**Kick-off: electronically controlled above-knee leg**

Prosthetic clinics order from our catalogue and want a complete leg for heavier, moderately active amputees who fear that the knee will give way. We will build an above-knee leg with a microprocessor-controlled knee, about 1,500 a year. It is a premium product: safety and low weight come before cost.

**Wearer.** Up to 125 kg. The first build is a left leg: thigh 560 mm round, knee axis to sole 530 mm, foot 270 mm. Clinics must be able to shorten it to 480 mm.

**Knee**
- Resists bending with 80 N m from straight to 80 degrees; bends to at least 110.
- In swing, at 400 degrees/s and the lowest forward assistance, resists with at most 10 N m. Changes over within 20 ms.
- Helps the shin forward for the next step. The clinic sets assistance and resistance from outside with hand tools.
- Without power, it keeps its stance resistance.
- Takes 90 N m against over-extension.
- At most 55 mm wide, 260 mm long over its connectors, and 1.2 kg.

**Whole leg**
- 2.6 kg; ISO 10328, level P6.
- Outdoors from -5 to 45 C, in rain, with brief immersion to 0.5 m.
- 24 hours of use; the wearer restores power without tools.

**Must fit clinic hardware**
- Four-sided pyramids on domes of 22 mm radius, held by four M8 set screws and adjustable by at least 6 degrees each way.
- 30 mm tube with 2 mm wall.
- Socket screws: four M6 on a 36 mm square.

**Shop.** We have a machine shop with sheet-metal work, heat treatment, assembly and plastic forming. Regular suppliers cast, forge, sinter, mould, stamp, coat, wind springs and assemble electronics. Nobody here lays up composites.

---

**What the wearer does to the leg**

125 kg is 1,230 N. When the wearer rolls over the forefoot, about 120 mm ahead of the tube, ankle, tube and shin see 1,230 N x 0.12 m, or about 150 N m. The knee must also brake 80 N m and stop 90 N m of over-extension. These three cases size the structure.

**A brake that fails safe**

The wearer's hip can swing the leg, so the knee needs braking, not drive. A motor that held 80 N m at 400 degrees/s would handle 560 W, too much for a small cell. A magnetic-fluid brake is the other candidate. With 50 kPa of shear and discs of 30 mm radius, each face gives under 3 N m, so it needs some 28 faces, and it goes limp without current. A hydraulic cylinder works the right way round: a spring shuts its valve, and current only opens it. It also uses round seals that can be bought.

The cylinder hangs between two cheeks, from a pin behind a single axle. That keeps the knee narrow.

**Crank, rod and oil pressure**

The upper pin sits 24 mm from the knee axis and the lower pin 164 mm below it. The damper's lever is 17.7 mm straight, 23.1 mm at 60 degrees and 19.2 mm at 80. Straight is therefore the worst place in the required range: 80 N m / 17.7 mm = 4.5 kN. Oil passes through the piston, and the stance valve meters only what the 14 mm rod displaces. The pressure is 4.5 kN / 154 mm², or 29 MPa. An 18 mm crank would have a 13.5 mm lever and need 38 MPa, which leaves no room for a relief valve under the rod seal's 40 MPa.

The relief valve lifts at 34 MPa. With its rise and the air behind the oil, the peak is 38.6 MPa. That is only 1.4 MPa under the seal's rating, and the rise is an estimate: each valve must be set on a rig, and the peak measured before release. The barrel, 28 mm outside and 22 mm inside, then sees about 163 MPa at the bore of its plain wall; fatigue at its threads has still to be worked out. It is 7075-T6, as are valve block and reservoir cap. The gland is 42CrMo4.

The stroke is 39 mm. It leaves 1.15 mm under the piston's shims when straight and 0.66 mm above the rod at full bend.

**Stance, swing and the next step**

Stance oil passes a needle with a V-notch at a sharp edge, so warm oil changes little. For swing, a solenoid pushes a 4 mm spool by 0.8 mm and opens a second way. At 400 degrees/s the rod displaces 26 ml/s. Through the 1 mm inlet jet that is 33 m/s and about 10 bar. With piston shims and the lowest air pressure I estimate 7 N m.

The rod displaces 154 mm² x 39.3 mm = 6.05 ml. A rubber diaphragm takes up this oil against air, which pushes the rod out and the shin forward. The clinic pumps the air to suit the wearer. A second needle in the hollow rod sets the resistance to extension. Both adjusters take a 4 mm key from behind.

**Frame, axle and stops**

The frame is one piece of 7075-T6, 48 mm wide, with cheeks 35 mm apart. Two spars stiffen its waist. With a section modulus estimated at 1,080 mm³, 150 N m gives 139 MPa, before any rise at notches. A casting of about 200 MPa yield would leave too little for cyclic load, so I mill from billet.

The rotor turns on PTFE-lined bushes on a hardened 10 mm axle. Bronze bushes keep the axle off the aluminium. A bridge between the cheeks carries a 3 mm TPU saddle for both stops. At 90 N m the pad, 32 mm wide and 9.9 mm long at a mean radius of 21.3 mm, carries 4.2 kN, or 13 MPa.

**Knowing when to let go**

The processor needs the knee's angle and the load on heel and toe. A ring magnet on the rotor is read by a small sensor board beside it. The lower pyramid stands on two gauged legs, 26 mm apart. 150 N m puts 5.8 kN on each, about 89 MPa over 65 mm², or about 450 microstrain in steel. Building this sensor into the frame's foot saves length.

A removable 0.71 Ah cell at 3.7 V holds 2.6 Wh. At 0.1 W that lasts 26 hours. It stands under a gasketed cap with a tab for the fingers.

**From shin to floor**

A 30 x 2 mm tube has a section modulus of 1,155 mm³ and sees 130 MPa at 150 N m. It is clamped above, which leaves toe-out free, and bonded below. The pyramids are hardened 420 stainless. Titanium would be lighter, but steel hardens well for the set screws' tips.

The ankle has no bearing: a glass-epoxy blade bends. We can't lay it up, so blade and sole spring are a bought, matched set. A milled housing, a rubber wedge and a foam shell complete the foot.

The socket is a carbon-epoxy laminate, 2.5 mm thick, which an orthopaedic laminator makes over each wearer's cast. Formed here in polypropylene, it would be 6 mm thick and weigh 587 g; the laminate weighs about 400 g. With moduli of about 40 and 1.4 GPa, its wall is still twice as stiff in bending: 40 x 2.5³ against 1.4 x 6³. Glass outer plies and resin-sealed holes keep the carbon off the aluminium. Suction holds the socket on the limb, and a boss gives the valve 4.8 mm of thread. The four screws clamp on aluminium spacers, since the resin would creep under them.

**Making 1,500 a year**

That number pays for simple moulds, so cover, battery holder, cap and most rubber parts are moulded. Structural and hydraulic parts are turned and milled. Spool, sleeve, pins and needles that run or seal are ground. Bearing seats are masked from coating. The dial is laser-cut; gasket and wiper are die-cut. Socket, seals, PTFE-lined bushes, screws, springs of the foot, solenoid, cell, magnet and gauges are bought.

**Leads, assembly and service**

Four leads join cell, angle board, gauges and solenoid to the main board behind the front cover. Only the solenoid's lead flexes; it runs down the barrel and back up the frame's web. Three lead holes are sealed with potting compound.

The damper is built, filled under vacuum with 20 ml of oil and pinned to the rotor. The frame receives load sensor, bumper, battery holder, boards and cover. Rotor and damper go in next, then axle, lower pin, side plates and guard bow. The clinic cuts the tube and aligns the leg. The cover's screws are driven from the rear, where the damper hides them: to reach them, bow and lower pin come out, the rod is pushed in and the damper swings back. I accept that for a clean front.

**Check against the brief**

- Stance braking, 80 N m to 80 degrees: met on paper; the relief valve allows 92 N m straight and 100 at 80 degrees. Beyond about 92 degrees it drops below 80, to 41 N m at 110, because the crank nears dead centre. This is the price of a crank that must also brake the straight knee.
- Bend: met, 125 degrees against 110.
- Swing resistance: estimated at 7 N m, to be tested. More air for forward assistance raises it.
- Forward assistance: to be tested with wearers.
- Changeover: 0.8 mm at 80 mm/s is 10 ms to open, against 20; the spring's time to shut the spool is yet to be calculated. Both to be tested.
- Outside adjustment: met, by two keyed adjusters and an air valve.
- Power loss: met; the spring shuts the spool.
- Over-extension: 13 MPa on the pad; its life is to be tested.
- Width: met, 49.4 mm over the plate screws against 55. Length: met, 235 mm against 260.
- Knee mass: estimated at 1.06 kg, to be weighed.
- Leg mass: missed, at an estimated 2.77 kg against 2.6, even with the laminated socket. Before the leg is released, another 170 g must go. Titanium for both pyramids and the load sensor would save about 110 g, but it has to be worked out how their flanks withstand the set screws' tips, and how the gauges suit the greater strain. The other 60 g has to be found in adapters and foot. The model has none of this yet.
- ISO 10328 P6: not shown. Its test forces exceed the 1,230 N used above, so frame, tube and pyramids must first be calculated for them, notches included, then tested; the foot springs and the socket's laminate need their makers' proof.
- Cold, heat, rain and immersion: to be tested.
- Running time: 26 hours by calculation, but only with a new, warm cell; to be tested. Cold and ageing can use up the 9% in hand, so a larger cell or a lower draw has to be found. Tool-free cell change: met.
- Wearer's sizes: met, with 560 mm round the thigh, 530 mm from axis to sole and a 270 mm foot. The tube has 88 mm bare, so 480 mm can be reached.
- Clinic hardware: met, with domes of 22 mm radius, four M8 set screws, the 30 x 2 mm tube, four M6 on a 36 mm square, and 7 degrees of alignment each way against 6.
- Cost: not costed.

design.py (build123d, millimetres) builds the pieces and their assembly, and ends with product, the parts list, where each made piece names the folder of its shop programs. Its other words: bodies: what moves as one, the first standing still; joins: how the copies of a body hold; joints: a tree, each at 0 in the pose drawn; after: joints that move first; stops: copies that meet at the end of a range; loops: pins that close a linkage; followers: pushed along until they touch; springs: their two ends; order: each copy with the way it comes from, and how far; show: about six seconds of the product at work; stands: false if it is held, hung or bolted down; mounted: what a wall, door or bench holds; along: threaded on before the wire is fixed; in_place: wound, tied or threaded where it sits; carries: the load of its use; yearly: how many are made in a year; spec: the ratings, loads, sizes and flows of such a product; drives: what moves each axis; harnesses: wires and cables with their ends, holds and runs, cut to length. Part 1 of 4:

FILE: design.py
"""Left above-knee leg: socket, hydraulic microprocessor knee, pylon and spring foot.

Shin frame: X forward, Y to the wearer's left, Z up the frame's middle line, z = 0 at the knee axis.
An outline is a list of corners (u, v); (u, v, R) reaches its corner on an arc, anticlockwise if R is positive.
"""
import math
from bisect import bisect
from collections import namedtuple
from itertools import accumulate

from build123d import *


X, Y, Z = Vector(1, 0, 0), Vector(0, 1, 0), Vector(0, 0, 1)
SIDES = (-1, 1)
UPWARD = (Align.CENTER, Align.CENTER, Align.MIN)
DOWNWARD = (Align.CENTER, Align.CENTER, Align.MAX)
PITCH = {1.6: 0.35, 2: 0.4, 3: 0.5, 4: 0.7, 5: 0.8, 6: 1, 8: 1.25, 10: 1.5}
DRILL_POINT = 140
Drilling = namedtuple("Drilling", "at along d depth flat ream sink thread pitch thread_depth", defaults=(False, False, 0, 0, 0, 0))


def tapped(at, along, thread, thread_depth, pitch=None, run_out=2, **more):
    pitch = pitch or PITCH[thread]
    return Drilling(at, along, round(thread - pitch, 2), thread_depth + run_out * pitch, thread=thread, pitch=pitch, thread_depth=thread_depth, **more)


def sin(angle):
    return math.sin(math.radians(angle))


def cos(angle):
    return math.cos(math.radians(angle))


def tan(angle):
    return math.tan(math.radians(angle))


def polar(radius, angle, centre=(0, 0)):
    return centre[0] + radius * cos(angle), centre[1] + radius * sin(angle)


def leg(hypotenuse, other):
    return math.sqrt(hypotenuse**2 - other**2)


KNEE_HEIGHT = 218.5
SHIN_HEADING, SHIN_LEAN, SHIN_ROLL = 14, 80, -67
FLEXION, FULL_FLEXION = 90, 125
ALIGN_RANGE = 7
LOWER_ALIGNMENT = (2, -3)
TOE_OUT = 7
ANKLE_FLEX = 6  # each way

# ---- Pyramid adapter system: four-sided undercut pyramid on a spherical dome, four M8 set screws, 30 mm tube
DOME_R, DOME_D, DOME_RIM = 22, 34, 2
DOME_Z = DOME_RIM - leg(DOME_R, DOME_D / 2)
PYRAMID_H, PYRAMID_W, PYRAMID_D, PYRAMID_SLANT = 18.5, 16.5, 18.4, 14
NECK_Z = DOME_Z + leg(DOME_R, PYRAMID_D / 2)
NECK_HALF, NECK_FILLET = PYRAMID_W / 2 - (PYRAMID_H - NECK_Z) * tan(PYRAMID_SLANT), 1.2
SPIGOT_D, SPIGOT_PLAY = 20, 0.12
STUD_D, STUD_PITCH, STUD_L, STUD_COVE = 16, 1.5, 14, 2.5  # 75 N m draw the upper pyramid onto its seat with 25 kN
LOCK_PIN_D, LOCK_PIN_L, LOCK_PIN_Z = 4, 32, -5  # its hole is reamed through once the pyramid is tight
DOWEL_D, DOWEL_L, DOWEL_Y, DOWEL_IN = 3, 6, 13.5, 2
FOOT_DOME_D, FOOT_DOME_RIM, FOOT_SPIGOT_L = 36, 2, 6
PYRAMID_TOP = [(PYRAMID_D / 2, NECK_Z, DOME_R), (PYRAMID_D / 2, PYRAMID_H - 1), (PYRAMID_D / 2 - 1, PYRAMID_H)]
PYRAMID_OUT = [(STUD_D / 2 - 1, -STUD_L), (STUD_D / 2, 1 - STUD_L), (STUD_D / 2, -STUD_COVE), ((STUD_D - STUD_COVE) / 2, -STUD_COVE / 2, -STUD_COVE / 2), (STUD_D / 2, 0, -STUD_COVE / 2),
               (DOME_D / 2, 0), (DOME_D / 2, DOME_RIM), *PYRAMID_TOP]
PYRAMID_HOLES = [Drilling((0, STUD_D / 2, LOCK_PIN_Z), -Y, LOCK_PIN_D, STUD_D + 1, ream=True)]
FOOT_SPIGOT_Z = -FOOT_DOME_RIM - FOOT_SPIGOT_L
FOOT_PYRAMID_OUT = [(SPIGOT_D / 2 - 0.5, FOOT_SPIGOT_Z), ((SPIGOT_D - SPIGOT_PLAY) / 2, FOOT_SPIGOT_Z + 0.5), ((SPIGOT_D - SPIGOT_PLAY) / 2, -FOOT_DOME_RIM), (FOOT_DOME_D / 2, -FOOT_DOME_RIM),
                    (FOOT_DOME_D / 2, DOME_Z + leg(DOME_R, FOOT_DOME_D / 2)), *PYRAMID_TOP]
FOOT_PYRAMID_HOLES = [tapped((0, 0, FOOT_SPIGOT_Z), Z, 10, 11.5, run_out=1.6), Drilling((0, DOWEL_Y, -FOOT_DOME_RIM), Z, DOWEL_D + 0.2, DOWEL_IN + 0.4, flat=True)]
RECEIVER_D, RECEIVER_BORE, RECEIVER_RIM, RECEIVER_TOP = 42, 27, 3.5, 21
SET_SCREW_L, SET_SCREW_Z = 14, 14  # z where the tip meets the flank
SET_SCREW_TIP = PYRAMID_W / 2 - (PYRAMID_H - SET_SCREW_Z) * tan(PYRAMID_SLANT)
SET_SCREW_AXES = [Rot(0, 0, 90 * k) * Pos(SET_SCREW_TIP, 0, SET_SCREW_Z) * Rot(0, 90 + PYRAMID_SLANT, 0) for k in range(4)]
SET_SCREW_HOLES = [tapped((a * Pos(0, 0, 16)).position, -Plane(a).z_dir, 8, 12.5, run_out=0.5) for a in SET_SCREW_AXES]
RECEIVER_SEAT = [(leg(DOME_R, RECEIVER_RIM - DOME_Z), RECEIVER_RIM), (RECEIVER_BORE / 2, DOME_Z + leg(DOME_R, RECEIVER_BORE / 2), DOME_R)]
RECEIVER_LIP = [(RECEIVER_D / 2 - 1.5, RECEIVER_RIM), (RECEIVER_D / 2, RECEIVER_RIM + 1.5, 1.5)]

# ---- Pylon and its adapters
TUBE_D, TUBE_WALL, TUBE_L, TUBE_STOP = 30, 2, 141, 22
CLAMP_D, CLAMP_END, CLAMP_BORE = 36, 50, 30.05
CLAMP_LUG_X, CLAMP_LUG_W, CLAMP_LUG_H = -24.5, 17, 12
CLAMP_SLIT, CLAMP_SLIT_L = 2.5, 24
PINCH_X, PINCH_Z = -20.3, CLAMP_END - CLAMP_LUG_H / 2
CLAMP_OUT = [*RECEIVER_LIP, (RECEIVER_D / 2, RECEIVER_TOP - 1), (RECEIVER_D / 2 - 1, RECEIVER_TOP), (CLAMP_D / 2, RECEIVER_TOP), (CLAMP_D / 2, CLAMP_END)]
CLAMP_IN = [*RECEIVER_SEAT, (RECEIVER_BORE / 2, TUBE_STOP), (CLAMP_BORE / 2, TUBE_STOP), (CLAMP_BORE / 2, CLAMP_END - 0.5), (CLAMP_BORE / 2 + 0.5, CLAMP_END)]
PINCH_HOLES = [Drilling((PINCH_X, 13, PINCH_Z), -Y, 9, 13 - CLAMP_LUG_W / 2 + 0.5, flat=True), Drilling((PINCH_X, CLAMP_LUG_W / 2 - 0.5, PINCH_Z), -Y, 5.5, CLAMP_LUG_W / 2 - 1.5),
               tapped((PINCH_X, -CLAMP_SLIT / 2, PINCH_Z), -Y, 5, 9.5, run_out=1)]
ADAPTER_D, ADAPTER_END, ADAPTER_BORE = 34, 47, 30.1
ADAPTER_OUT = [*RECEIVER_LIP, (RECEIVER_D / 2, 16.5), (ADAPTER_D / 2, 27, -25), (ADAPTER_D / 2, ADAPTER_END - 1), (ADAPTER_D / 2 - 1, ADAPTER_END)]
ADAPTER_IN = [*RECEIVER_SEAT, (RECEIVER_BORE / 2, TUBE_STOP), (ADAPTER_BORE / 2, TUBE_STOP), (ADAPTER_BORE / 2, ADAPTER_END - 0.4), (ADAPTER_BORE / 2 + 0.4, ADAPTER_END)]

# ---- Socket, on the standard four-hole pattern: M6 on a 36 mm square
FOUR_HOLES = [(18 * a, 18 * b) for a in SIDES for b in SIDES]
FLANGE_D, FLANGE_T, FLANGE_TOP, WAIST_D, FLARE_Z = 68, 7, 67, 34, 40  # so high and slim that they clear the damper at full flexion, however the socket is aligned
SOCKET_ADAPTER_OUT = [(RECEIVER_D / 2 - 3, RECEIVER_RIM), (RECEIVER_D / 2, RECEIVER_RIM + 1.5), (RECEIVER_D / 2, 16.5), (WAIST_D / 2, 25, -25), (WAIST_D / 2, FLARE_Z - 3), (WAIST_D / 2 + 1.6, FLARE_Z + 2.4, -10),
                      (FLANGE_D / 2, FLANGE_TOP - FLANGE_T), (FLANGE_D / 2, FLANGE_TOP)]
SOCKET_ADAPTER_IN = [*RECEIVER_SEAT, (RECEIVER_BORE / 2, FLARE_Z + 1), (17.5, FLARE_Z + 6), (17.5, FLANGE_TOP)]
SOCKET_WALL, SOCKET_L, SOCKET_FLOOR_R, SOCKET_CORNER, SOCKET_FLARE, SOCKET_BELLY, SOCKET_TAPER = 2.5, 231.5, 32, 2, 28, 220, 11.5  # 560 round below the brim
SOCKET_CENTRE = polar(SOCKET_CORNER - SOCKET_BELLY, -SOCKET_FLARE, (SOCKET_FLOOR_R, SOCKET_WALL + SOCKET_CORNER))
SOCKET_IN, SOCKET_OUT = ([(SOCKET_FLOOR_R, SOCKET_WALL - t), (*polar(SOCKET_BELLY + t, -SOCKET_FLARE, SOCKET_CENTRE), SOCKET_CORNER + t), (*polar(SOCKET_BELLY + t, -SOCKET_TAPER, SOCKET_CENTRE), SOCKET_BELLY + t),
                          polar(SOCKET_L - 30, 90 - SOCKET_TAPER, polar(SOCKET_BELLY + t, -SOCKET_TAPER, SOCKET_CENTRE))] for t in (0, SOCKET_WALL))
BRIM_TILT, BRIM_FLARE, BRIM_ROUND, BRIM_D, BRIM_Y = 10, 10, 1.2, 206, 2  # low at the groin, high at the hip, and rolled outward to a seat
BRIM = Plane(Pos(0, 0, SOCKET_L) * Rot(BRIM_TILT, 0, 0) * Pos(0, BRIM_Y, 0))
SUCTION_TILT, SUCTION_BOSS_D, SUCTION_NOSE = 108, 20, 4.8  # a boss holds the valve's thread and gives its seal a flat seat
SUCTION_PORT = Pos(SOCKET_CENTRE[0], 0, SOCKET_CENTRE[1]) * Rot(0, SUCTION_TILT, 0) * Pos(0, 0, SOCKET_BELLY + SUCTION_NOSE)
SUCTION_HOLE = tapped(SUCTION_PORT.position, -Plane(SUCTION_PORT).z_dir, 10, SUCTION_NOSE + 2, 1)
# The screws clamp plate and flange on four spacers, not on the laminate; an O-ring seals the floor round each, and the threads are blind.
SPACER_D, SPACER_BORE, SPACER_PLAY, SPACER_RING, SPACER_SEAT_D, SPACER_SEAT = 10, 6.5, 0.2, (10, 1.5), 14, 1.15
SPACER_L = SOCKET_WALL + SPACER_SEAT
SOCKET_HOLES = [Drilling((x, y, 0), Z, SPACER_D + SPACER_PLAY, SOCKET_WALL + 1) for x, y in FOUR_HOLES]
FLANGE_HOLES = [*(Drilling((x, y, FLANGE_TOP), -Z, SPACER_SEAT_D, SPACER_SEAT, flat=True) for x, y in FOUR_HOLES),
                *(tapped((x, y, FLANGE_TOP - SPACER_SEAT), -Z, 6, 9.5, run_out=1.6, flat=True) for x, y in FOUR_HOLES)]
SOCKET_PLATE_T, SOCKET_PLATE_BORE, PAD_T, PAD_RIM, PAD_SQUEEZE = 5, 26, 5, 11, 0.4
SOCKET_PLATE_TOP = SOCKET_WALL + SOCKET_PLATE_T
PLATE_EDGE, PAD_EDGE = ((SOCKET_CENTRE[0] + leg(SOCKET_BELLY, z - SOCKET_CENTRE[1]), z) for z in (SOCKET_PLATE_TOP, SOCKET_PLATE_TOP + PAD_RIM))
SOCKET_PLATE_OUT = [*SOCKET_IN[:2], PLATE_EDGE]
SOCKET_PLATE_HOLES = [Drilling((x, y, SOCKET_PLATE_TOP), -Z, 6.6, SOCKET_PLATE_T + 1, sink=13.5) for x, y in FOUR_HOLES]

# ---- Frame: an egg of revolution with flat sides, open behind
KNEE_X, EAR_R = -7, 11.5
FRAME_W, SLOT_W = 48, 35
FRAME_FOOT, FRAME_TOP = -176.5, 21
EGG = [(21.5, FRAME_FOOT), (25.4, -169.5, 25.5), (33.5, -135, 148), (36, -90, 406), (33, -13, 990), (29, 10, 125), (21.3, FRAME_TOP, 20.5)]
REAR_CUT = [(-45, 30), (-45, -140), (-27.5, -87.5), (-15, -86.5, -7.5), (-10, -91, 12), (-4, -92.5, 12), (2.5, -92.5), (9.5, -84.7, 7), (6.5, -58), (0, -31, 400), (-3.5, -22, 20),
            polar(EAR_R, 220, (KNEE_X, 0)), (KNEE_X - EAR_R, 0, -EAR_R), (-17, 16, -86), (-17, 30)]
COVER_SEAT = [(25.7, -176), (26.5, 13, 1160), (24.2, 14.3), (21.5, 19, -5.5), (21.5, 30), (45, 30), (45, -176)]
COVER_GAP, COVER_GASKET_T = 0.7, 1
FRONT_CUT = [*((x - COVER_GAP, *rest) for x, *rest in COVER_SEAT[:2]), *COVER_SEAT[2:]]
OVALS = [((0.5, -113), 17, 10.3, -52), ((2, -142.5), 11.5, 7.7, -62)]  # centre, half axes, slant
WEB_X, BAY_X = 18.5, 22  # rear and front face of the web
SLOT_FLOOR, SLOT_CORNER = -154.2, 5.2
KEYWAY_W, KEYWAY_FLOOR = 8.6, -161.5
DAMPER_ROOM_TOP, SPAR_X, SPAR_GAP, SPAR_FOOT = -33, 11, 25, -96  # two spars stiffen the waist
BAY = [(8, -26), (13, -31, -5), (13, -94), (14.8, -95.8, 1.8), (18, -99, -3.2), (18, -105), (9.5, -153, -150), (-9.5, -153, -10), (-18, -105, -150), (-18, -99), (-14.8, -95.8, -3.2), (-13, -94, 1.8), (-13, -31),
       (-8, -26, -5)]
EYE_POCKET, EYE_POCKET_X = (23, 14.4, 3.2), -1  # length, width, corner
LOWER_PIN_Z, PIN_D, LOWER_PIN_L, PIN_RECESS_D = -164, 8, 42, 11
AXLE_D, PIN_PLAY, END_PLAY = 10, 0.03, 0.2
AXLE_BUSH_D, AXLE_BUSH_PRESS = 12, 0.03
PLATE_Y, PLATE_T, PLATE_GAP = 22, 2.5, 0.3
LOBE = (19.2, -84.5)
LOBE_RIM_X, LOBE_RIM_END, LOBE_RIM_RUN_OUT = 12, -76, 5  # the rim behind each plate's lobe
SIDE_PLATE = {(-17, 8): 7, (-18.4, -4): 11.2, (-1, -24.5): 20, (6.9, -58): 100, (12, -92.6): 8.2, (28.9, -92.6): 8.2, (23, 6.5): 22, (-2, 17.2): 22}  # corner: radius
FRAME_BLEND, PLATE_ROUND = 5, 1.5
BOW_AT, BOW_TILT, BOW_W, BOW_T, BOW_REACH = (-22, -90.5), -5, 7, 3.6, 20


def stop_point(x, angle, behind=0):
    """On a face that points at the knee axis, or lies so far behind such a face; x from the axis."""
    return x, x * tan(angle) - math.copysign(behind, angle) / cos(angle)


# ---- Stops: a bridge joins the cheeks ahead of the rotor, whose nose lands on its upper face and whose lugs on its lower; x from the knee axis
NOSE_ANGLE, LUG_RISE = 50, 14
LUG_ANGLE = FULL_FLEXION - 180 - LUG_RISE
BRIDGE_BACK, BRIDGE_CORNER, LEDGE_X, LEDGE_TOP = 12, 3.2, 8.2, -12  # a ledge carries the lower face
BUMPER_T, BUMPER_W, BUMPER_WEB, BUMPER_WAIST = 3, 32, 1.5, (22, 7)  # 13 MPa and a tenth of its thickness at 90 N m
BUMPER_BACK = BRIDGE_BACK - BUMPER_WEB
BRIDGE_FOOT, BRIDGE_TOP = stop_point(12.7, LUG_ANGLE, BUMPER_T), stop_point(19.2, NOSE_ANGLE, BUMPER_T)
BUMPER_FACE = [polar(25, LUG_ANGLE), stop_point(LEDGE_X - BUMPER_WEB, LUG_ANGLE), (LEDGE_X - BUMPER_WEB, LEDGE_TOP + BUMPER_WEB), (BUMPER_BACK, LEDGE_TOP + BUMPER_WEB + 0.2),
               stop_point(BUMPER_BACK, NOSE_ANGLE), polar(26.2, NOSE_ANGLE)]
BUMPER_SIDE = [*BUMPER_FACE, polar(BUMPER_T, NOSE_ANGLE - 90, BUMPER_FACE[-1]), stop_point(BRIDGE_BACK, NOSE_ANGLE, BUMPER_T), (BRIDGE_BACK, LEDGE_TOP + 0.2), (LEDGE_X, LEDGE_TOP),
               stop_point(LEDGE_X, LUG_ANGLE, BUMPER_T), polar(BUMPER_T, LUG_ANGLE + 90, BUMPER_FACE[0])]
BUMPER_PEGS, BUMPER_PEG_D, BUMPER_PEG_L, BUMPER_PEG_PRESS = [(8 * s, -2) for s in SIDES], 3, 4, 0.2

# ---- Cover
COVER_WALL, COVER_PROUD = 2, 1.3
COVER_EDGE = [(0, -168.5), (4.5, -166), (11, -155), (16, -136), (19.6, -110), (20.2, -80), (19.3, -50), (16.8, -22), (13.3, 0), (10, 11.5)]
VENT_D, VENT_PITCH, VENT_ROW, VENT_ROWS, VENT_Z = 2.6, 5.2, 3, 9, -81
VENTS = [((k - (3 if row % 2 else 2.5)) * VENT_PITCH, VENT_Z + (row - VENT_ROWS // 2) * VENT_ROW) for row in range(VENT_ROWS) for k in range(7 if row % 2 else 6)]
MEMBRANE_W, MEMBRANE_H, MEMBRANE_T = 35, 31, 0.3
COVER_SCREWS = {(s * y, z): depth for y, z, depth in ((8.5, -39.5, 10.6), (15.35, -101, 9.9), (9, -140, 8.9)) for s in SIDES}
COVER_PEGS, PEG_D, PEG_PLAY, PEG_CRUSH = [(8 * s, -14) for s in SIDES], 2.4, 0.15, 0.1
LAMPS, LIGHT_PIPE_X, LIGHT_PIPE_L = [(1.5 * VENT_PITCH, VENT_Z + rows * VENT_ROW) for rows in (2, 0)], 26, 10  # green and red, each behind a vent
COVER_BOSS_D, COVER_PILOT = 4.4, 1.8

# ---- Electronics
BOARD_W, BOARD_L, BOARD_T, BOARD_Z, POST_H, POST_D = 23, 72, 1, -95, 1.5, 4.4
BOARD_HOLES = [(8.6 * a, 25 * b) for a in SIDES for b in SIDES]
ANGLE_BOARD, ANGLE_BOARD_T, ANGLE_BOARD_AT = (13, 13), 0.8, (7.5, 1.5)
ANGLE_BOARD_HOLES = [(0.3, 4.3), (0.3, -4.3)]
BOARD_CORNER, BOARD_HOLE_D, ANGLE_BOARD_CORNER, ANGLE_BOARD_HOLE_D = 2, 2.2, 1.5, 1.8
ANGLE_POCKET_DEPTH, LEAD_GROOVE_W, POTTING_COVER = 3, 3.8, 0.5
LEAD_GROOVE = [(13, ANGLE_BOARD_AT[1]), (18.5, ANGLE_BOARD_AT[1]), (18.5, -14), (21, -39)]
GROOVE_Y, LEAD_HOLE_D, LEAD_SEAL_L = PLATE_Y - (ANGLE_POCKET_DEPTH + POTTING_COVER) / 2, 3.5, 3
CELL_T, CELL_W, CELL_L, CELL_X = 7.4, 26, 36, 18.6
HOLDER_T, HOLDER_W, HOLDER_CORNER, HOLDER_TOP, HOLDER_WALL, HOLDER_DRAFT, HOLDER_GLUE = 11.4, 30, 5, 13, 1.4, 0.5, 0.1
CELL_KEY_Y, CELL_KEY_W, CELL_KEY_IN, CELL_KEY_PLAY = 8, 0.8, 1.2, 0.55  # a rib in the pocket and a groove in the pack
CAP_T, CAP_INSET, CAP_PLUG, CAP_TAB, CAP_TAB_X, CAP_TAB_W, CAP_LIP = 1.6, 0.3, 3.2, 12, CELL_X + 3, 12, 0.7
GASKET_T, GASKET_H, GASKET_BEAD, GASKET_CREST, GASKET_SQUEEZE = 1.6, 2.4, 0.7, 0.25, 0.2
GASKET_Z = HOLDER_TOP - 1.8
CELL_TOP = HOLDER_TOP - CAP_PLUG
HOLDER_FLOOR = CELL_TOP - CELL_L - 0.6
HOLDER_FOOT = HOLDER_FLOOR - HOLDER_WALL
WELL_X, WELL_FLOOR, HOLDER_FEET = CELL_X + HOLDER_T / 2 + HOLDER_GLUE, HOLDER_FOOT - 2.5, [(CELL_X, 10 * s) for s in SIDES]
CONTACT_D, CONTACT_YS = 2, (-3.5, 0, 3.5)

# ---- Load sensor: the lower pyramid stands on a heel leg and a toe leg, each with a head that is screwed to the frame; its z runs down the shin from the dome's base
LOWER_SEAT_Z = -177
SENSOR_D, SENSOR_W, SENSOR_TOP, SENSOR_GAP, SENSOR_PLAY = 41, 25, -16, 19.6, 0.1  # the rod's eye lies in the gap between the heads
LEG_X, LEG_T, LEG_L, LEG_ROOT, LEG_FILLET = 13, 3, 8, 2.1, 1.2  # 450 microstrain at 150 N m, 45 at 1,230 N
# Each face of each leg bears a gauge with two lengthwise grids 12.5 apart: in their sum, what the set screws bend into the legs cancels.
GAUGE_W, GAUGE_L, FOIL, FOIL_T = 16, 3.8, (18, 12), 0.2
GAUGE_POTTING_D, GAUGE_POTTING_H = 37, 3
SENSOR_SEAT_Z, SENSOR_ROOM_Z, SENSOR_ROOM_D = LOWER_SEAT_Z - SENSOR_TOP, -173, 41.4
HEAD_POCKET_X, HEAD_POCKET_CORNER, HEAD_POCKET_ROOT = 7.2, 3.2, 2
SENSOR_OUT = [(SENSOR_D / 2 - HEAD_POCKET_ROOT, SENSOR_TOP), (SENSOR_D / 2, SENSOR_TOP + HEAD_POCKET_ROOT, HEAD_POCKET_ROOT), (SENSOR_D / 2, -LEG_L), (DOME_D / 2 + LEG_FILLET, -LEG_L), (DOME_D / 2, LEG_FILLET - LEG_L, -LEG_FILLET),
              (DOME_D / 2, DOME_RIM), *PYRAMID_TOP]
SENSOR_SCREWS = [(x, 8.6 * s) for x in (-14.6, 13.8) for s in SIDES]  # uneven, so that heel and toe can't change places
SENSOR_HOLES = [tapped((x, y, SENSOR_TOP), Z, 5, 6.45, run_out=1.5, flat=True) for x, y in SENSOR_SCREWS]

# ---- The three ways into the bay, each sealed round its lead
GAUGE_LEAD_X, GAUGE_LEAD_RISE = 17.6, 42
GAUGE_LEAD_HOLE = Drilling((GAUGE_LEAD_X, 0, SENSOR_SEAT_Z), X.rotate(Axis.Y, -GAUGE_LEAD_RISE), LEAD_HOLE_D, 9)
SENSOR_LEAD_HOLE = Drilling((GAUGE_LEAD_X, 0, SENSOR_TOP), X.rotate(Axis.Y, 180 + GAUGE_LEAD_RISE), LEAD_HOLE_D, 13)  # in line with it, through the toe leg's head
ANGLE_LEAD_HOLE = Drilling((LEAD_GROOVE[-1][0], GROOVE_Y, LEAD_GROOVE[-1][1]), Vector(2, -5, -4).normalized(), LEAD_HOLE_D, 14)
SOLENOID_LEAD_HOLE = Drilling((BAY_X, 9, -51), -X, LEAD_HOLE_D, 4)

FRAME_HOLES = [
    Drilling((KNEE_X, PLATE_Y, 0), -Y, AXLE_BUSH_D, 2 * PLATE_Y + 1, ream=True),
    *(Drilling((0, s * FRAME_W / 2, LOWER_PIN_Z), Y * -s, PIN_RECESS_D, (FRAME_W - LOWER_PIN_L) / 2, flat=True) for s in SIDES),
    Drilling((0, LOWER_PIN_L / 2, LOWER_PIN_Z), -Y, PIN_D, LOWER_PIN_L + 1, ream=True),
    *(Drilling((KNEE_X + BRIDGE_BACK, y, z), X, BUMPER_PEG_D, BUMPER_PEG_L + 1) for y, z in BUMPER_PEGS),
    *(tapped((LOBE[0], s * PLATE_Y, LOBE[1]), Y * -s, 4, 6.5, run_out=1.6, flat=True) for s in SIDES),
    *(Drilling((BOW_AT[0], s * FRAME_W / 2, BOW_AT[1]), Y * -s, 3.4, 8, sink=6.8) for s in SIDES),
    *(tapped((ANGLE_BOARD_AT[0] + u, PLATE_Y - ANGLE_POCKET_DEPTH, ANGLE_BOARD_AT[1] + v), -Y, 1.6, 3, run_out=1.6) for u, v in ANGLE_BOARD_HOLES),
    *(tapped((BAY_X + POST_H, y, BOARD_Z + z), -X, 2, 6, run_out=1) for y, z in BOARD_HOLES),
    *(Drilling((BAY_X, y, z), -X, 2.6, 4) for y, z in COVER_SCREWS),
    *(Drilling((WELL_X + 4, y, z), -X, PEG_D, 5, ream=True) for y, z in COVER_PEGS),
    SOLENOID_LEAD_HOLE,
    Drilling((CELL_X, HOLDER_W / 2 - 0.8, BRIDGE_TOP[1]), -Z, 4, BRIDGE_TOP[1] - HOLDER_TOP + 2),  # room for the stub of the holder's gate
    *(Drilling((x, y, SENSOR_SEAT_Z - 1), Z, 5.3, SLOT_FLOOR - SENSOR_SEAT_Z + 2) for x, y in SENSOR_SCREWS),
]
*SLANTED_HOLES, SLANTED_SENSOR_HOLE = (h._replace(at=Vector(h.at) - h.along * 4, depth=h.depth + 4) for h in (GAUGE_LEAD_HOLE, ANGLE_LEAD_HOLE, SENSOR_LEAD_HOLE))

# ---- Rotor, drawn with the knee straight and its origin on the axis
ROTOR_W, ROTOR_TOP, HUB_R = 32.8, 21, 9.5
COLLAR_R, COLLAR_Y = 11.5, 11.5  # the axle bears hardest at the hub's ends; the reservoir lies between their collars
CRANK, CRANK_RISE, FORK_W, FORK_X = 24, 34, 14.4, -11.3  # the damper's dead centre lies beyond the flexion stop
CRANK_AT = polar(CRANK, 180 - CRANK_RISE)
LUG_REACH, LUG_R = polar(CRANK, CRANK_RISE - LUG_RISE)
LUG_CORNER, LUG_ROOT, NOSE_ROOT, HUB_RELIEF_W, HUB_RELIEF_Z = 5.5, 8, 4.2, 16.4, 6.5
LUG_HEEL = polar(LUG_REACH + LUG_R - LUG_CORNER, 180 - LUG_RISE)
ROTOR_LUG = [(CRANK_AT[0] - leg(LUG_R, ROTOR_TOP - CRANK_AT[1]), ROTOR_TOP), (*polar(LUG_R, 180 - LUG_RISE, CRANK_AT), LUG_R), polar(LUG_CORNER * math.sqrt(2), 135 - LUG_RISE, LUG_HEEL),
             (*LUG_HEEL, LUG_CORNER)]
ROTOR_NOSE = [stop_point(HUB_R, NOSE_ANGLE), stop_point(DOME_D / 2, NOSE_ANGLE), (DOME_D / 2, ROTOR_TOP)]
KNEE_BUSH_OD, KNEE_BUSH_L, KNEE_BUSH_FLANGE = 12, 9, 18
MAGNET_D, MAGNET_BORE, MAGNET_T = 23, 19, 2  # it stands proud of its groove, round the bush's flange
MAGNET_GROOVE = (MAGNET_BORE - 0.1, 25.5, 1.5)
MAGNET_RUN_OUT = 5  # the groove's rear wall stands clear of the lug's root
UPPER_PIN_L, PIN_PRESS, PIN_PRESS_L = 32, 0.03, 7
UPPER_PIN_OUT = [(PIN_D / 2 - 0.4, 0), *(((PIN_D - PIN_PLAY) / 2, z) for z in (1, UPPER_PIN_L - PIN_PRESS_L - 0.5)), *(((PIN_D + PIN_PRESS) / 2, UPPER_PIN_L - z) for z in (PIN_PRESS_L, 0.4)),
                 (PIN_D / 2 - 0.4, UPPER_PIN_L)]
ROTOR_HOLES = [
    Drilling((0, ROTOR_W / 2, 0), -Y, KNEE_BUSH_OD, ROTOR_W + 1, ream=True, sink=KNEE_BUSH_OD + 1),
    Drilling((CRANK_AT[0], ROTOR_W / 2, CRANK_AT[1]), -Y, PIN_D, ROTOR_W + 1, ream=True, sink=PIN_D + 0.8),
    tapped((0, 0, ROTOR_TOP), -Z, STUD_D, ROTOR_TOP - HUB_RELIEF_Z + 3, STUD_PITCH),
    Drilling((0, ROTOR_W / 2, ROTOR_TOP + LOCK_PIN_Z), -Y, LOCK_PIN_D, ROTOR_W + 1, ream=True),
]

# ---- Damper body, origin on its upper pin
BORE_D, ROD_D = 22, 14
EYE_W, EYE_R, EYE_FLAT_Z = 12, 7.5, -10
BUSH_OD, BUSH_L, BUSH_FLANGE = 10, 5.5, 15
BODY_THREAD, BODY_PITCH, CAP_THREAD, CAP_PITCH = 28, 1, 31, 0.75
BLOCK_D, BLOCK_TOP, BLOCK_ROOF, BLOCK_FLOOR, BLOCK_FOOT = 34, -30.5, -39.5, -55.5, -64.5
BLOCK_FACE_W, BLOCK_FACE_FOOT = 28, BLOCK_FOOT + 5
UNDERCUT, UNDERCUT_R, UNDERCUT_L = 0.2, 1.2, 1.6  # the round relief of the threads that bear the oil's pressure
UNDERCUT_IN = BODY_THREAD / 2 + UNDERCUT - UNDERCUT_R
RELIEF = [(UNDERCUT_IN, 0), (UNDERCUT_IN + UNDERCUT_R, UNDERCUT_R, UNDERCUT_R), (UNDERCUT_IN + UNDERCUT_R, UNDERCUT_L), (BODY_THREAD / 2, UNDERCUT_L + leg(UNDERCUT_R, UNDERCUT_R - UNDERCUT), UNDERCUT_R)]
BLOCK_SOCKET = [*RELIEF, (BODY_THREAD / 2, BLOCK_FLOOR - BLOCK_FOOT)]
# The bladder is a dished diaphragm, drawn as moulded. It turns inside out between cap and dish and holds 7.7 ml: 6.05 for the rod, 1.2 in reserve, the rest for warm oil.
DISH_R, DISH_FLOOR_R, DISH_H, PILOT_D, PILOT_L, PILOT_PLAY = 13.7, 10.7, BLOCK_TOP - BLOCK_ROOF, 30, 1.4, 0.1
BLADDER_T, CROWN_T, CROWN_R, CROWN_Z, RIM_T, RIM_SQUEEZE = 0.85, 1.2, 8.4, DISH_H + 0.7, 1.2, 0.2
BLADDER_OUT = [(PILOT_D / 2 - 0.2, 0), (PILOT_D / 2 - 0.2, RIM_T), (DISH_R - 0.1, RIM_T), (DISH_R - 0.7, RIM_T + 0.4, -0.7), (CROWN_R + 2.8, DISH_H - 1.3), (CROWN_R, CROWN_Z, 3)]
BLADDER_IN = [(DISH_R - 0.95, 0), (CROWN_R + 2.8 - BLADDER_T, DISH_H - 1.5), (CROWN_R, CROWN_Z - BLADDER_T, 3 - BLADDER_T), (CROWN_R - 2, CROWN_Z - CROWN_T)]
BLOCK_NECK = [(CAP_THREAD / 2, BLOCK_ROOF), (CAP_THREAD / 2, BLOCK_TOP - PILOT_L - 0.5), (PILOT_D / 2, BLOCK_TOP - PILOT_L), (PILOT_D / 2, BLOCK_TOP)]
BLOCK_DISH = [(DISH_FLOOR_R, BLOCK_ROOF), (DISH_R - 0.4, BLOCK_TOP - 0.4), (DISH_R + 0.1, BLOCK_TOP, -0.55)]
NECK_RELIEF = (PILOT_D / 2, BLOCK_ROOF, BLOCK_ROOF + 1.5)
RIM_SEAT_Z = BLOCK_TOP + RIM_T - RIM_SQUEEZE
CAP_RELIEF = (CAP_THREAD / 2 + 0.1, BLOCK_TOP - 2.3, BLOCK_TOP - 0.8)
RESERVOIR_OUT = [(BLOCK_D / 2, BLOCK_ROOF), (BLOCK_D / 2, -23), (16.4, -19.6, 10), (13.5, EYE_FLAT_Z - 1.3), (11.6, EYE_FLAT_Z, 2), (10, EYE_FLAT_Z), (10, EYE_R)]
RESERVOIR_MOUTH = [(CAP_THREAD / 2, BLOCK_ROOF), (CAP_THREAD / 2, CAP_RELIEF[1]), *((CAP_RELIEF[0], z) for z in CAP_RELIEF[1:]), ((PILOT_D + PILOT_PLAY) / 2, CAP_RELIEF[2])]
AIR_DRILL_D, AIR_DRILL_Z, AIR_DRILL_POINT = 18.5, -14.6, 118
RESERVOIR_IN = [((PILOT_D + PILOT_PLAY) / 2, RIM_SEAT_Z), (DISH_R + 0.1, RIM_SEAT_Z), (DISH_R - 0.2, RIM_SEAT_Z + 0.3, -0.3), (DISH_R - 0.2, -25), (AIR_DRILL_D / 2, -18.5),
                (AIR_DRILL_D / 2, AIR_DRILL_Z), (0, AIR_DRILL_Z + AIR_DRILL_D / 2 / tan(AIR_DRILL_POINT / 2))]
NECK_R, NECK_ANGLE = 3.2, 39  # the eye's neck clears the rotor's fork when the knee is straight, and the socket adapter when it is folded
NECK_FRONT, NECK_REAR = (polar(EYE_R + NECK_R, angle) for angle in (-NECK_ANGLE, 180 + NECK_ANGLE))
RESERVOIR_SIDE = [(-18, BLOCK_ROOF), (18, BLOCK_ROOF), (18, -22), (12, -16.2, -5.8), (12, EYE_FLAT_Z - 2), (10, EYE_FLAT_Z, 2), (NECK_FRONT[0] + 0.6, EYE_FLAT_Z), (*polar(EYE_R, -NECK_ANGLE), -NECK_R - 0.1), (0, EYE_R, EYE_R),
                  (*polar(EYE_R, 180 + NECK_ANGLE), EYE_R), (*polar(NECK_R, -47, NECK_REAR), -NECK_R), (-18, -20.2)]
RESERVOIR_CHEEKS = {EYE_W / 2: [(-20, EYE_FLAT_Z), (20, EYE_FLAT_Z), (20, 20), (-20, 20)],  # y beyond which it is cut: for the lugs, the hub and its collars
                    HUB_RELIEF_W / 2 - 0.5: [(-9, EYE_FLAT_Z), (-1, EYE_FLAT_Z), (7.65, -17, -8.8), (20, -26, 10.1), (20, 20), (-9, 20)],
                    COLLAR_Y - 0.5: [(-9, EYE_FLAT_Z), (0.5, EYE_FLAT_Z), (5.5, -16.6, -7.4), (20, -28, 12.1), (20, 20), (-9, 20)]}
AIR_POCKET_R = 13.4
AIR_POCKETS = {-16.8: (-11.7, 4.2, 2 * AIR_POCKET_R + 1, 3.2), -15: (0, 10.4, 11.6, 3.2), -13.6: (-8, 4.2, 24, 6)}  # top: rear, front, width, corner; 10.4 ml of air with the knee straight
AIR_PORT = Drilling((-BLOCK_D / 2, 0, -24.5), X, 7.5, 0.6, flat=True)
AIR_SEAT = Vector(AIR_PORT.at) + AIR_PORT.along * AIR_PORT.depth
RESERVOIR_HOLES = [Drilling((0, EYE_W / 2, 0), -Y, BUSH_OD, EYE_W + 1, ream=True), AIR_PORT, tapped(AIR_SEAT, AIR_PORT.along, 5, 6, 0.5)]
VALVE_Y, VALVE_Z, VALVE_BORE, VALVE_THREAD, VALVE_PITCH, PORT_D = 7.2, BLOCK_FLOOR + 5.2, 5, 8, 0.75, 2
CHECK_D, CHECK_DEPTH, BALL_D, BALL_LIFT = 4, 6.5, 3, 0.7
RETAINER_L, RETAINER_PRESS, RETAINER_FLAT, RETAINER_PEG_D = 2, 0.04, 1.4, 1.6
BALL_Z = leg(BALL_D / 2, PORT_D / 2) - CHECK_DEPTH
STANCE_IN, STANCE_OUT, SPOOL_IN, SPOOL_OUT, RETURN_PORT = (5, -VALVE_Y), (-1.5, -VALVE_Y), (-2.5, VALVE_Y), (3, VALVE_Y), (7.5, 0)
SPOOL_BORE, SPOOL_BORE_END, SPOOL_TRAVEL, SPOOL_OVERLAP, SPOOL_DRAIN = 4, 12.5, 0.8, 0.25, (7.6, VALVE_Y - 1.2)
SWING_JET_D = 1  # the spool's inlet brakes the swing, and its back pressure keeps the room under the piston full
SLEEVE_D, SLEEVE_GLUE, SLEEVE_ENDS, SLEEVE_PORT_D, SLEEVE_ROOT, SLEEVE_RING_W = 7, 0.03, (-8.5, 6.5), 1.5, 2.7, 2.2
RELIEF_PORT, RELIEF_SEAT_D, RELIEF_DEPTH, RELIEF_SCREW_L = (-4, -0.5), 1, 12.5, 4
RELIEF_BALL_Z = leg(BALL_D / 2, RELIEF_SEAT_D / 2) - RELIEF_DEPTH
BEZEL_T, BEZEL_HOLE, BEZEL_SCREWS = 2, 6.6, [(3 * s - VALVE_Y, VALVE_Z + 6.1 * s) for s in SIDES]  # the needle pushes midway between them
REAR, BLEED_X, BLEED_WASHER_T, RING_LEAD_IN = -BLOCK_D / 2, 12, 0.8, 5.8
BLOCK_HOLES = [
    *(tapped((REAR, s * VALVE_Y, VALVE_Z), X, VALVE_THREAD, 6.8, VALVE_PITCH, run_out=1.6, flat=True) for s in SIDES),
    Drilling((-REAR, -VALVE_Y, VALVE_Z), -X, 6.3, -REAR - BLEED_X, flat=True),
    tapped((BLEED_X, -VALVE_Y, VALVE_Z), -X, 3, 5.1),
    Drilling((REAR, VALVE_Y, VALVE_Z), X, 10.5, 0.8, flat=True),
    *(tapped((REAR, y, z), X, 2, 3.8) for y, z in BEZEL_SCREWS),
    Drilling((REAR + 8, -VALVE_Y, VALVE_Z), X, VALVE_BORE, -REAR - 8, flat=True, ream=True, sink=RING_LEAD_IN),
    Drilling((0, -VALVE_Y, VALVE_Z), X, PORT_D, 6, ream=True),
    Drilling((REAR, VALVE_Y, VALVE_Z), X, SLEEVE_D, SLEEVE_ENDS[1] - REAR, flat=True, ream=True),
    Drilling((SLEEVE_ENDS[1], VALVE_Y, VALVE_Z), X, SPOOL_BORE + 0.2, SPOOL_BORE_END - SLEEVE_ENDS[1], flat=True),
    Drilling((*SPOOL_DRAIN, BLOCK_ROOF), -Z, PORT_D, BLOCK_ROOF - VALVE_Z),
    tapped((*RELIEF_PORT, BLOCK_ROOF), -Z, 5, 6, flat=True)._replace(depth=RELIEF_DEPTH),
    Drilling((*RELIEF_PORT, BLOCK_FLOOR), Z, RELIEF_SEAT_D, BLOCK_ROOF - BLOCK_FLOOR - RELIEF_DEPTH + 0.3),
    *(Drilling((*p, BLOCK_ROOF), -Z, CHECK_D, CHECK_DEPTH, flat=True, ream=True) for p in (STANCE_OUT, SPOOL_OUT)),
    *(Drilling((*p, BLOCK_ROOF), -Z, PORT_D, BLOCK_ROOF - VALVE_Z) for p in (STANCE_OUT, SPOOL_OUT, RETURN_PORT)),
    Drilling((*RETURN_PORT, BLOCK_FLOOR), Z, CHECK_D, CHECK_DEPTH, flat=True, ream=True),
    Drilling((*STANCE_IN, BLOCK_FLOOR), Z, PORT_D, VALVE_Z - BLOCK_FLOOR),
    Drilling((*SPOOL_IN, BLOCK_FLOOR), Z, SWING_JET_D, VALVE_Z - SLEEVE_ROOT - BLOCK_FLOOR),
]
# The needle's and the spool's z is the block's x. The needle stands one turn off its seat.
STANCE_OPEN, STANCE_SHUT = -360, 360
NEEDLE_END, NEEDLE_LIFT = REAR - VALVE_PITCH * STANCE_OPEN / 360, VALVE_PITCH * STANCE_SHUT / 360
# A V-notch in the needle's pin meters at the bore's sharp edge: an orifice, which hardly minds the oil's warmth.
METER_D, METER_L, NOTCH_SLOPE = PORT_D - 0.01, 3, 12  # about 70 N m at 60 degrees a second as set, 4 when open
STANCE_NEEDLE_OUT = [(3.6, NEEDLE_END), (4, NEEDLE_END + 0.4), (4, -11.4), (3.5, -10.9), (2.47, -10.9), (2.47, -3.6), (1.5, -2.6), (1.5, -NEEDLE_LIFT - 0.6), (METER_D / 2, -NEEDLE_LIFT),
                     (METER_D / 2, METER_L - NEEDLE_LIFT)]
NOTCH = Pos(METER_D / 2, 0, -NEEDLE_LIFT) * Rot(0, -NOTCH_SLOPE, 0)  # z along its root
SMALL_RING = (3.3, 1)
SMALL_GROOVE_R, SMALL_GROOVE_W, STANCE_GROOVE_Z = 1.7, 1.4, -6.4
KEY_AF, KEY_SOCKET, KEY_DEPTH = 4, 4.05, 3
INDEX_R, INDEX_D = 2.8, 0.8
SLEEVE_OUT = [(SLEEVE_D / 2 - 0.3, SLEEVE_ENDS[0]), *(((SLEEVE_D - SLEEVE_GLUE) / 2, z) for z in (SLEEVE_ENDS[0] + 0.3, SLEEVE_ENDS[1] - 1)), (SLEEVE_D / 2 - 0.3, SLEEVE_ENDS[1])]
SLEEVE_RINGS = [(SLEEVE_ROOT, x - SLEEVE_RING_W / 2, x + SLEEVE_RING_W / 2) for x, _ in (SPOOL_IN, SPOOL_OUT)]
SLEEVE_PORTS = [Drilling(out * SLEEVE_D / 2 + Z * x, -out, SLEEVE_PORT_D, SLEEVE_D) for x, _ in (SPOOL_IN, SPOOL_OUT) for out in (X, Y)]
SPOOL_D, SPOOL_TAIL, SPOOL_NOSE = SPOOL_BORE - 0.006, -10.5, 6  # ground to match its sleeve
SPOOL_GROOVES = [(1.35, -4.1, SPOOL_OUT[0] - SLEEVE_PORT_D / 2 - SPOOL_OVERLAP), *((1.7, z, z + 0.5) for z in (-7.1, -5.6, 4.4))]  # the waist, and three that even the pressure round the lands
SPOOL_OUT_LINE = [(1.5, SPOOL_TAIL), (1.5, -8), (SPOOL_D / 2, -8), (SPOOL_D / 2, SPOOL_NOSE - 0.2), (SPOOL_D / 2 - 0.2, SPOOL_NOSE)]
SPOOL_HOLES = [Drilling((0, 0, SPOOL_NOSE), -Z, 1.6, 15.4), Drilling((1.5, 0, -9.2), -X, 1, 4)]
# 350 ampere-turns pull the plunger with 3 N across its gap; the spool's spring asks 0.7 N when shut, 1 N when open.
SOLENOID_D, SOLENOID_L, SOLENOID_NOSE, PLUNGER_D, PLUNGER_FACE, COIL_OHMS = 16, 16, 5.5, 7, -5, 4.7
SOLDER_LUG_Z, SOLDER_LUG_L, SOLDER_LUG_PITCH = -4, 1.5, 2
BARREL_D, BORE_END, GUIDE_D, GUIDE_L, SEAL_D, SEAL_H, BARREL_END = BODY_THREAD, -107.8, 17, 7, 22, 5, -120.5
GUIDE_PRESS, GUIDE_FLANGE_D, GUIDE_FLANGE_T = 0.04, SEAL_D - 0.6, 0.8
SEAL_ROOF = BORE_END - GUIDE_L + GUIDE_FLANGE_T
GLAND_D, GLAND_TOP, GLAND_FOOT = 34, BARREL_END + 9, BARREL_END - 3.7
BARREL_RING, BARREL_RING_SEAT = (22, 1), (12.25, 0.78)  # the seat's radius and depth
BARREL_NOSE = [(UNDERCUT_IN, 0), (13.3, 0.3), (13.3, 1.5), (BARREL_D / 2, 2.2)]
BARREL_OUT = [*((r, BARREL_END + z) for r, z in BARREL_NOSE), *((r, BLOCK_FLOOR - z) for r, z in BARREL_NOSE[::-1])]
BARREL_FOOT_IN = [(SEAL_D / 2 + 0.3, BARREL_END), (SEAL_D / 2, BARREL_END + 0.8), (SEAL_D / 2, SEAL_ROOF), (GUIDE_D / 2, SEAL_ROOF)]
BARREL_TOP_IN = [(GUIDE_D / 2, BORE_END), (BORE_D / 2, BORE_END), (BORE_D / 2, BLOCK_FLOOR - 1.4), *((r, BLOCK_FLOOR - BARREL_RING_SEAT[1]) for r in (BORE_D / 2 + 0.2, BARREL_RING_SEAT[0])), (BARREL_RING_SEAT[0], BLOCK_FLOOR)]
WIPER_D, WIPER_BORE, WIPER_T = 19, ROD_D - 0.3, 1
GLAND_OUT = [(GLAND_D / 2 - 0.8, GLAND_FOOT), (GLAND_D / 2, GLAND_FOOT + 0.8), (GLAND_D / 2, GLAND_TOP)]

GLAND_IN = [*((WIPER_D / 2 + 0.2, GLAND_FOOT + z) for z in (0, WIPER_T)), *((ROD_D / 2 + 0.1, z) for z in (GLAND_FOOT + WIPER_T, BARREL_END)),
            *((r, BARREL_END + z, *arc) for r, z, *arc in RELIEF), (BODY_THREAD / 2, GLAND_TOP)]
GLAND_HOLES = [Drilling((14 * s, 0, GLAND_FOOT), Z, 2.5, 1.6, flat=True) for s in SIDES]  # for a pin spanner
GUIDE_BORE = ROD_D + GUIDE_PRESS / 2  # it closes to size when it is pressed in
GUIDE_OUT = [(GUIDE_FLANGE_D / 2, 0), (GUIDE_FLANGE_D / 2, GUIDE_FLANGE_T), ((GUIDE_D + GUIDE_PRESS) / 2, GUIDE_FLANGE_T), ((GUIDE_D + GUIDE_PRESS) / 2, GUIDE_L - 0.6), (GUIDE_D / 2 - 0.2, GUIDE_L)]
GUIDE_IN = [(GUIDE_BORE / 2, 0), (GUIDE_BORE / 2, GUIDE_L - 0.3), (GUIDE_BORE / 2 + 0.3, GUIDE_L)]

# ---- Rod, origin on the damper's lower pin
ROD_FOOT, ROD_SHOULDER, ROD_TOP, ROD_PLAY = 15, 72.5, 84, 0.04
STEM_D, ROD_THREAD, ROD_THREAD_L, ROD_SEAT_Z, SIDE_HOLE_Z = 8, 10, 8, 71, 67.3
ROD_OUT = [(ROD_D / 2 - 0.4, ROD_FOOT), ((ROD_D - ROD_PLAY) / 2, ROD_FOOT + 1), ((ROD_D - ROD_PLAY) / 2, ROD_SHOULDER), (4, ROD_SHOULDER), (4, ROD_TOP - 0.5), (3.5, ROD_TOP)]
ROD_SOCKET = tapped((0, 0, ROD_FOOT), Z, ROD_THREAD, ROD_THREAD_L + 1.5, 1, run_out=1.6, flat=True)
ROD_HOLES = [Drilling((0, 0, ROD_FOOT + ROD_SOCKET.depth), Z, VALVE_BORE, ROD_SEAT_Z - ROD_FOOT - ROD_SOCKET.depth, flat=True, ream=True, sink=RING_LEAD_IN),
             Drilling((0, 0, ROD_TOP), -Z, CHECK_D, CHECK_DEPTH, flat=True, ream=True),
             Drilling((0, 0, ROD_TOP), -Z, PORT_D, ROD_TOP - ROD_SEAT_Z + 1), Drilling((ROD_D / 2, 0, SIDE_HOLE_Z), -X, 2.5, ROD_D / 2)]
CLAMP_SHIM_D, CLAMP_SHIM_T, SHIM_D, SWING_SHIM_T, STOP_SHIM_T = 10, 0.3, 19, 0.1, 0.3  # in pairs: 7 N m in swing flexion with jet and air, 13 at the end of extension
PISTON_L, PISTON_PLAY, PISTON_HOLE, PISTON_GROOVE = 6, 0.08, 8.05, (9.35, 1.7, 4.3)
PISTON_Z = ROD_SHOULDER + CLAMP_SHIM_T + 2 * SWING_SHIM_T
PISTON_NUT_Z = PISTON_Z + PISTON_L + 2 * STOP_SHIM_T + CLAMP_SHIM_T
PISTON_OUT = [(10.5, 0), ((BORE_D - PISTON_PLAY) / 2, 0.5), ((BORE_D - PISTON_PLAY) / 2, PISTON_L - 0.5), (10.5, PISTON_L)]
PISTON_PORT_R, PISTON_PORT_D, FEED_SLOT, PORT_POCKET_L = 7.75, 1.5, (2, 0.8), 3.5
PISTON_HOLES = [Drilling((*polar(PISTON_PORT_R, 60 * k), 0), Z, PISTON_PORT_D, PISTON_L + 1) for k in range(6)]
ROD_EYE_D, ROD_EYE_HEAD_W, CAM_Z, CAM_D, CAM_LOBE_D, CAM_THROW, CAM_TAIL_D = 15, 14, 9.6, 7, 6.1, 0.35, 4
ROD_EYE_TOP = ROD_FOOT + ROD_THREAD_L
ROD_EYE_STUD, ROD_EYE_RELIEF = [(ROD_THREAD / 2, ROD_FOOT), (ROD_THREAD / 2, ROD_EYE_TOP - 0.6), (ROD_THREAD / 2 - 0.6, ROD_EYE_TOP)], (4.3, ROD_FOOT, ROD_FOOT + 1.5)
ROD_EYE_HOLES = [Drilling((0, 0, ROD_EYE_TOP), -Z, VALVE_BORE + 0.2, ROD_EYE_TOP - CAM_Z), Drilling((0, EYE_W / 2, 0), -Y, BUSH_OD, EYE_W + 1, ream=True),
                 Drilling((-ROD_EYE_D / 2, 0, CAM_Z), X, CAM_D, 12, flat=True, ream=True, sink=CAM_D + 0.6), Drilling((-ROD_EYE_D / 2, 0, CAM_Z), X, CAM_TAIL_D, ROD_EYE_D + 1, ream=True)]
CAM_OUT = [(3.7, -11.5), (4, -11.2), (4, -ROD_EYE_D / 2), (3.47, -ROD_EYE_D / 2), (3.47, -3), (1.98, -3), (1.98, 9), (1.7, 9.3)]
CAM_LOBE, CAM_RING_GROOVE, CAM_CLIP_GROOVE = (-3, 3), (2.7, -6.9, -5.5), (1.6, 7.6, 8.25)
TICKS, TICK_R, TICK_L, TICK_DEPTH = 10, 5.2, 1.6, 0.2
PUSH_FOOT = CAM_Z + CAM_LOBE_D / 2 - CAM_THROW  # setting 0: the needle is fully open
PUSH_D, PUSH_SHOULDER, PUSH_GROOVE_Z = 4.96, 63, 30
PUSH_NEEDLE_OUT = [(2.1, PUSH_FOOT), (PUSH_D / 2, PUSH_FOOT + 0.35), (PUSH_D / 2, PUSH_SHOULDER - 0.3), (2.2, PUSH_SHOULDER), (1.2, PUSH_SHOULDER), (1.2, ROD_SEAT_Z - 1.4), (0.4, ROD_SEAT_Z + 0.35)]
Coil = namedtuple("Coil", "wire outer coils free fitted")  # coils: the active ones, between the closed ends
CHECK_SPRING = Coil(0.2, 2.6, 4, 2.7, 2.35)  # the ball lifts at 0.3 bar, well under the least air pressure
SPOOL_SPRING = Coil(0.3, 3.4, 7, 8.3, SPOOL_BORE_END - SPOOL_NOSE)
RELIEF_SPRING = Coil(0.7, 3.8, 4, 7.1, 5.8)  # 27 N
RELIEF_SPRING_Z = RELIEF_BALL_Z + leg(BALL_D / 2, RELIEF_SPRING.outer / 2 - RELIEF_SPRING.wire)
NEEDLE_SPRING = Coil(0.5, 4.4, 5, 10, ROD_SEAT_Z - PUSH_SHOULDER)

# ---- Foot, origin on top of the ankle housing
HOUSING_W, HOUSING_BACK, HOUSING_H, HOUSING_CORNER, HOUSING_BLEND, BLADE_LEAN = 42, -34, 41, 8, 1.5, 6
HOUSING_SIDE = [(HOUSING_BACK, 0), (HOUSING_BACK + HOUSING_H * tan(BLADE_LEAN), -HOUSING_H), (-21, -HOUSING_H), (HOUSING_W / 2 + 2, -7, -110), (HOUSING_W / 2 + 2, 0)]
RECESS_D, RECESS_Z = 24, -13
BLADE_W, BLADE_T, BLADE_ROUND, BLADE_BOLT_Y, BLADE_BOLT_DOWN = 50, 12.5, 1.5, 12, 17
BLADE_FACE = Pos(HOUSING_BACK, 0, 0) * Rot(0, -90 - BLADE_LEAN, 0)  # z out of the housing's back, x up along it
BLADE_BOLTS = [BLADE_FACE * Pos(-BLADE_BOLT_DOWN, s * BLADE_BOLT_Y, 0) for s in SIDES]
HOUSING_HOLES = [Drilling((0, 0, 0), -Z, 10.5, 15), Drilling((0, DOWEL_Y, 0), -Z, DOWEL_D, 4.5, ream=True)]
HOUSING_BOLT_HOLES = [tapped(b.position, -Plane(b).z_dir, 8, 15) for b in BLADE_BOLTS]
SOLE_Z, SHELL_FLOOR, SOCK_T, SOLE_T, BELLY_T, TOE_T = -166, 6, 0.6, 6, 11, 5
SOLE_UNDER = SOLE_Z + SHELL_FLOOR + SOCK_T
SOLE_TOP = SOLE_UNDER + SOLE_T
HEEL_X, TOE_X, TOE_BOLT_X, TOE_BOLT_Y, TOE_CORNER = -66, 150, 124, 12, 16
BLADE_TOP, BLADE_STRAIGHT, BLADE_BEND, BLADE_SLOPE = 4, 68.5, 66, 22
BLADE_FRONT = [polar(d, BLADE_LEAN - 90, (HOUSING_BACK, 0)) for d in (BLADE_TOP, BLADE_TOP + 5, BLADE_STRAIGHT)]
BLADE_CENTRE = polar(BLADE_BEND, BLADE_LEAN, BLADE_FRONT[2])
BLADE_BELLY, BLADE_ROCKER, BLADE_LAND_X = polar(BLADE_BEND + BLADE_T, -90 - BLADE_SLOPE, BLADE_CENTRE), 262, 107
BLADE_SIDE = [BLADE_FRONT[0], polar(-BLADE_T + 5, BLADE_LEAN, BLADE_FRONT[0]), (*polar(-BLADE_T, BLADE_LEAN, BLADE_FRONT[1]), 5), polar(-BLADE_T, BLADE_LEAN, BLADE_FRONT[2]),
              (*BLADE_BELLY, BLADE_BEND + BLADE_T), (BLADE_LAND_X, SOLE_TOP, BLADE_ROCKER), (TOE_X, SOLE_TOP), (TOE_X, SOLE_TOP + 3.5), (132, SOLE_TOP + TOE_T), (116, SOLE_TOP + TOE_T),
              (*polar(BLADE_BEND + BLADE_T - BELLY_T, -90 - BLADE_SLOPE, BLADE_CENTRE), -300), (*BLADE_FRONT[2], -BLADE_BEND - 2)]
BLADE_HOLES = [*(Drilling((b * Pos(0, 0, BLADE_T)).position, -Plane(b).z_dir, 8.5, BLADE_T + 2) for b in BLADE_BOLTS), *(Drilling((TOE_BOLT_X, s * TOE_BOLT_Y, SOLE_TOP), Z, 5.5, TOE_T + 2) for s in SIDES)]
SOLE_HOLES = [Drilling((TOE_BOLT_X, s * TOE_BOLT_Y, SOLE_UNDER), Z, 5.5, SOLE_T + 0.2, sink=11.2) for s in SIDES]
WEDGE_W = 44
WEDGE_SIDE = [(-42, SOLE_TOP), (14, SOLE_TOP), (*BLADE_BELLY, -14), (*polar(BLADE_BEND + BLADE_T, -140, BLADE_CENTRE), -BLADE_BEND - BLADE_T), (-42, SOLE_TOP + 3, -70)]
SOCK_W, SOCK_CUFF_Z = BLADE_W + 0.6, -62
HEEL_LIP_X, HEEL_LIP_T = HEEL_X + 12, 6  # the shell's lip over the sole spring
SOCK_SIDE = [(-40, SOCK_CUFF_Z), (-42, -110), (HEEL_LIP_X + 2, SOLE_TOP), (HEEL_X - 0.5, SOLE_TOP), (HEEL_X - 0.5, SOLE_UNDER), (TOE_X + 0.5, SOLE_UNDER), (TOE_X + 0.5, SOLE_TOP + 4.5), (130, SOLE_TOP + 15),
             (20, -116), (-25, SOCK_CUFF_Z, -75)]
SHELL_H, SHELL_MID = 70, 12
SHELL_ROWS = [(-80, -33, 33, 0, 104, (4, 4), 12), (-44, -34, 34, 0, 104, (4, 4), 12), (-5, -34, 36, 0, 100, (4, 4), 12), (40, -36, 40, 0, 78, (3.4, 4), 12), (80, -41, 44, 0, 57, (3, 4), 12),
              (120, -46, 45, 0, 42, (3, 4), 12), (146, -46, 41, 0, 32, (3, 4), 12), (172, -42, 28, 1, 25, (3, 4), 12)]
TOES = [(-28, 190, 11.5), (-8.5, 187, 9), (7.5, 181, 8.5), (21.5, 173, 8), (33.5, 162, 7.5)]  # y, tip, radius
SHELL_ROOM_W, SHELL_ROOF = SOCK_W + 2 * SOCK_T, [(TOE_X + 2, 21), (30, 60)]
ANKLE_AT = (-33.5, 0, -58)

# ---- Standard screws: head diameter, head height, key
CAP_HEADS = {5: (8.5, 5, 4), 8: (13, 8, 6), 10: (16, 10, 8)}
SUNK_HEADS = {3: (6.72, 1.86, 2), 4: (8.96, 2.48, 2.5), 5: (11.2, 3.1, 3), 6: (13.44, 3.72, 4)}
BUTTON_HEADS = {3: (5.7, 1.65, 2), 5: (9.5, 2.75, 3), 8: (14, 4.4, 5)}
PAN_HEADS = {1.6: (3.2, 1.3), 2: (4, 1.6), 2.2: (4.2, 1.8)}
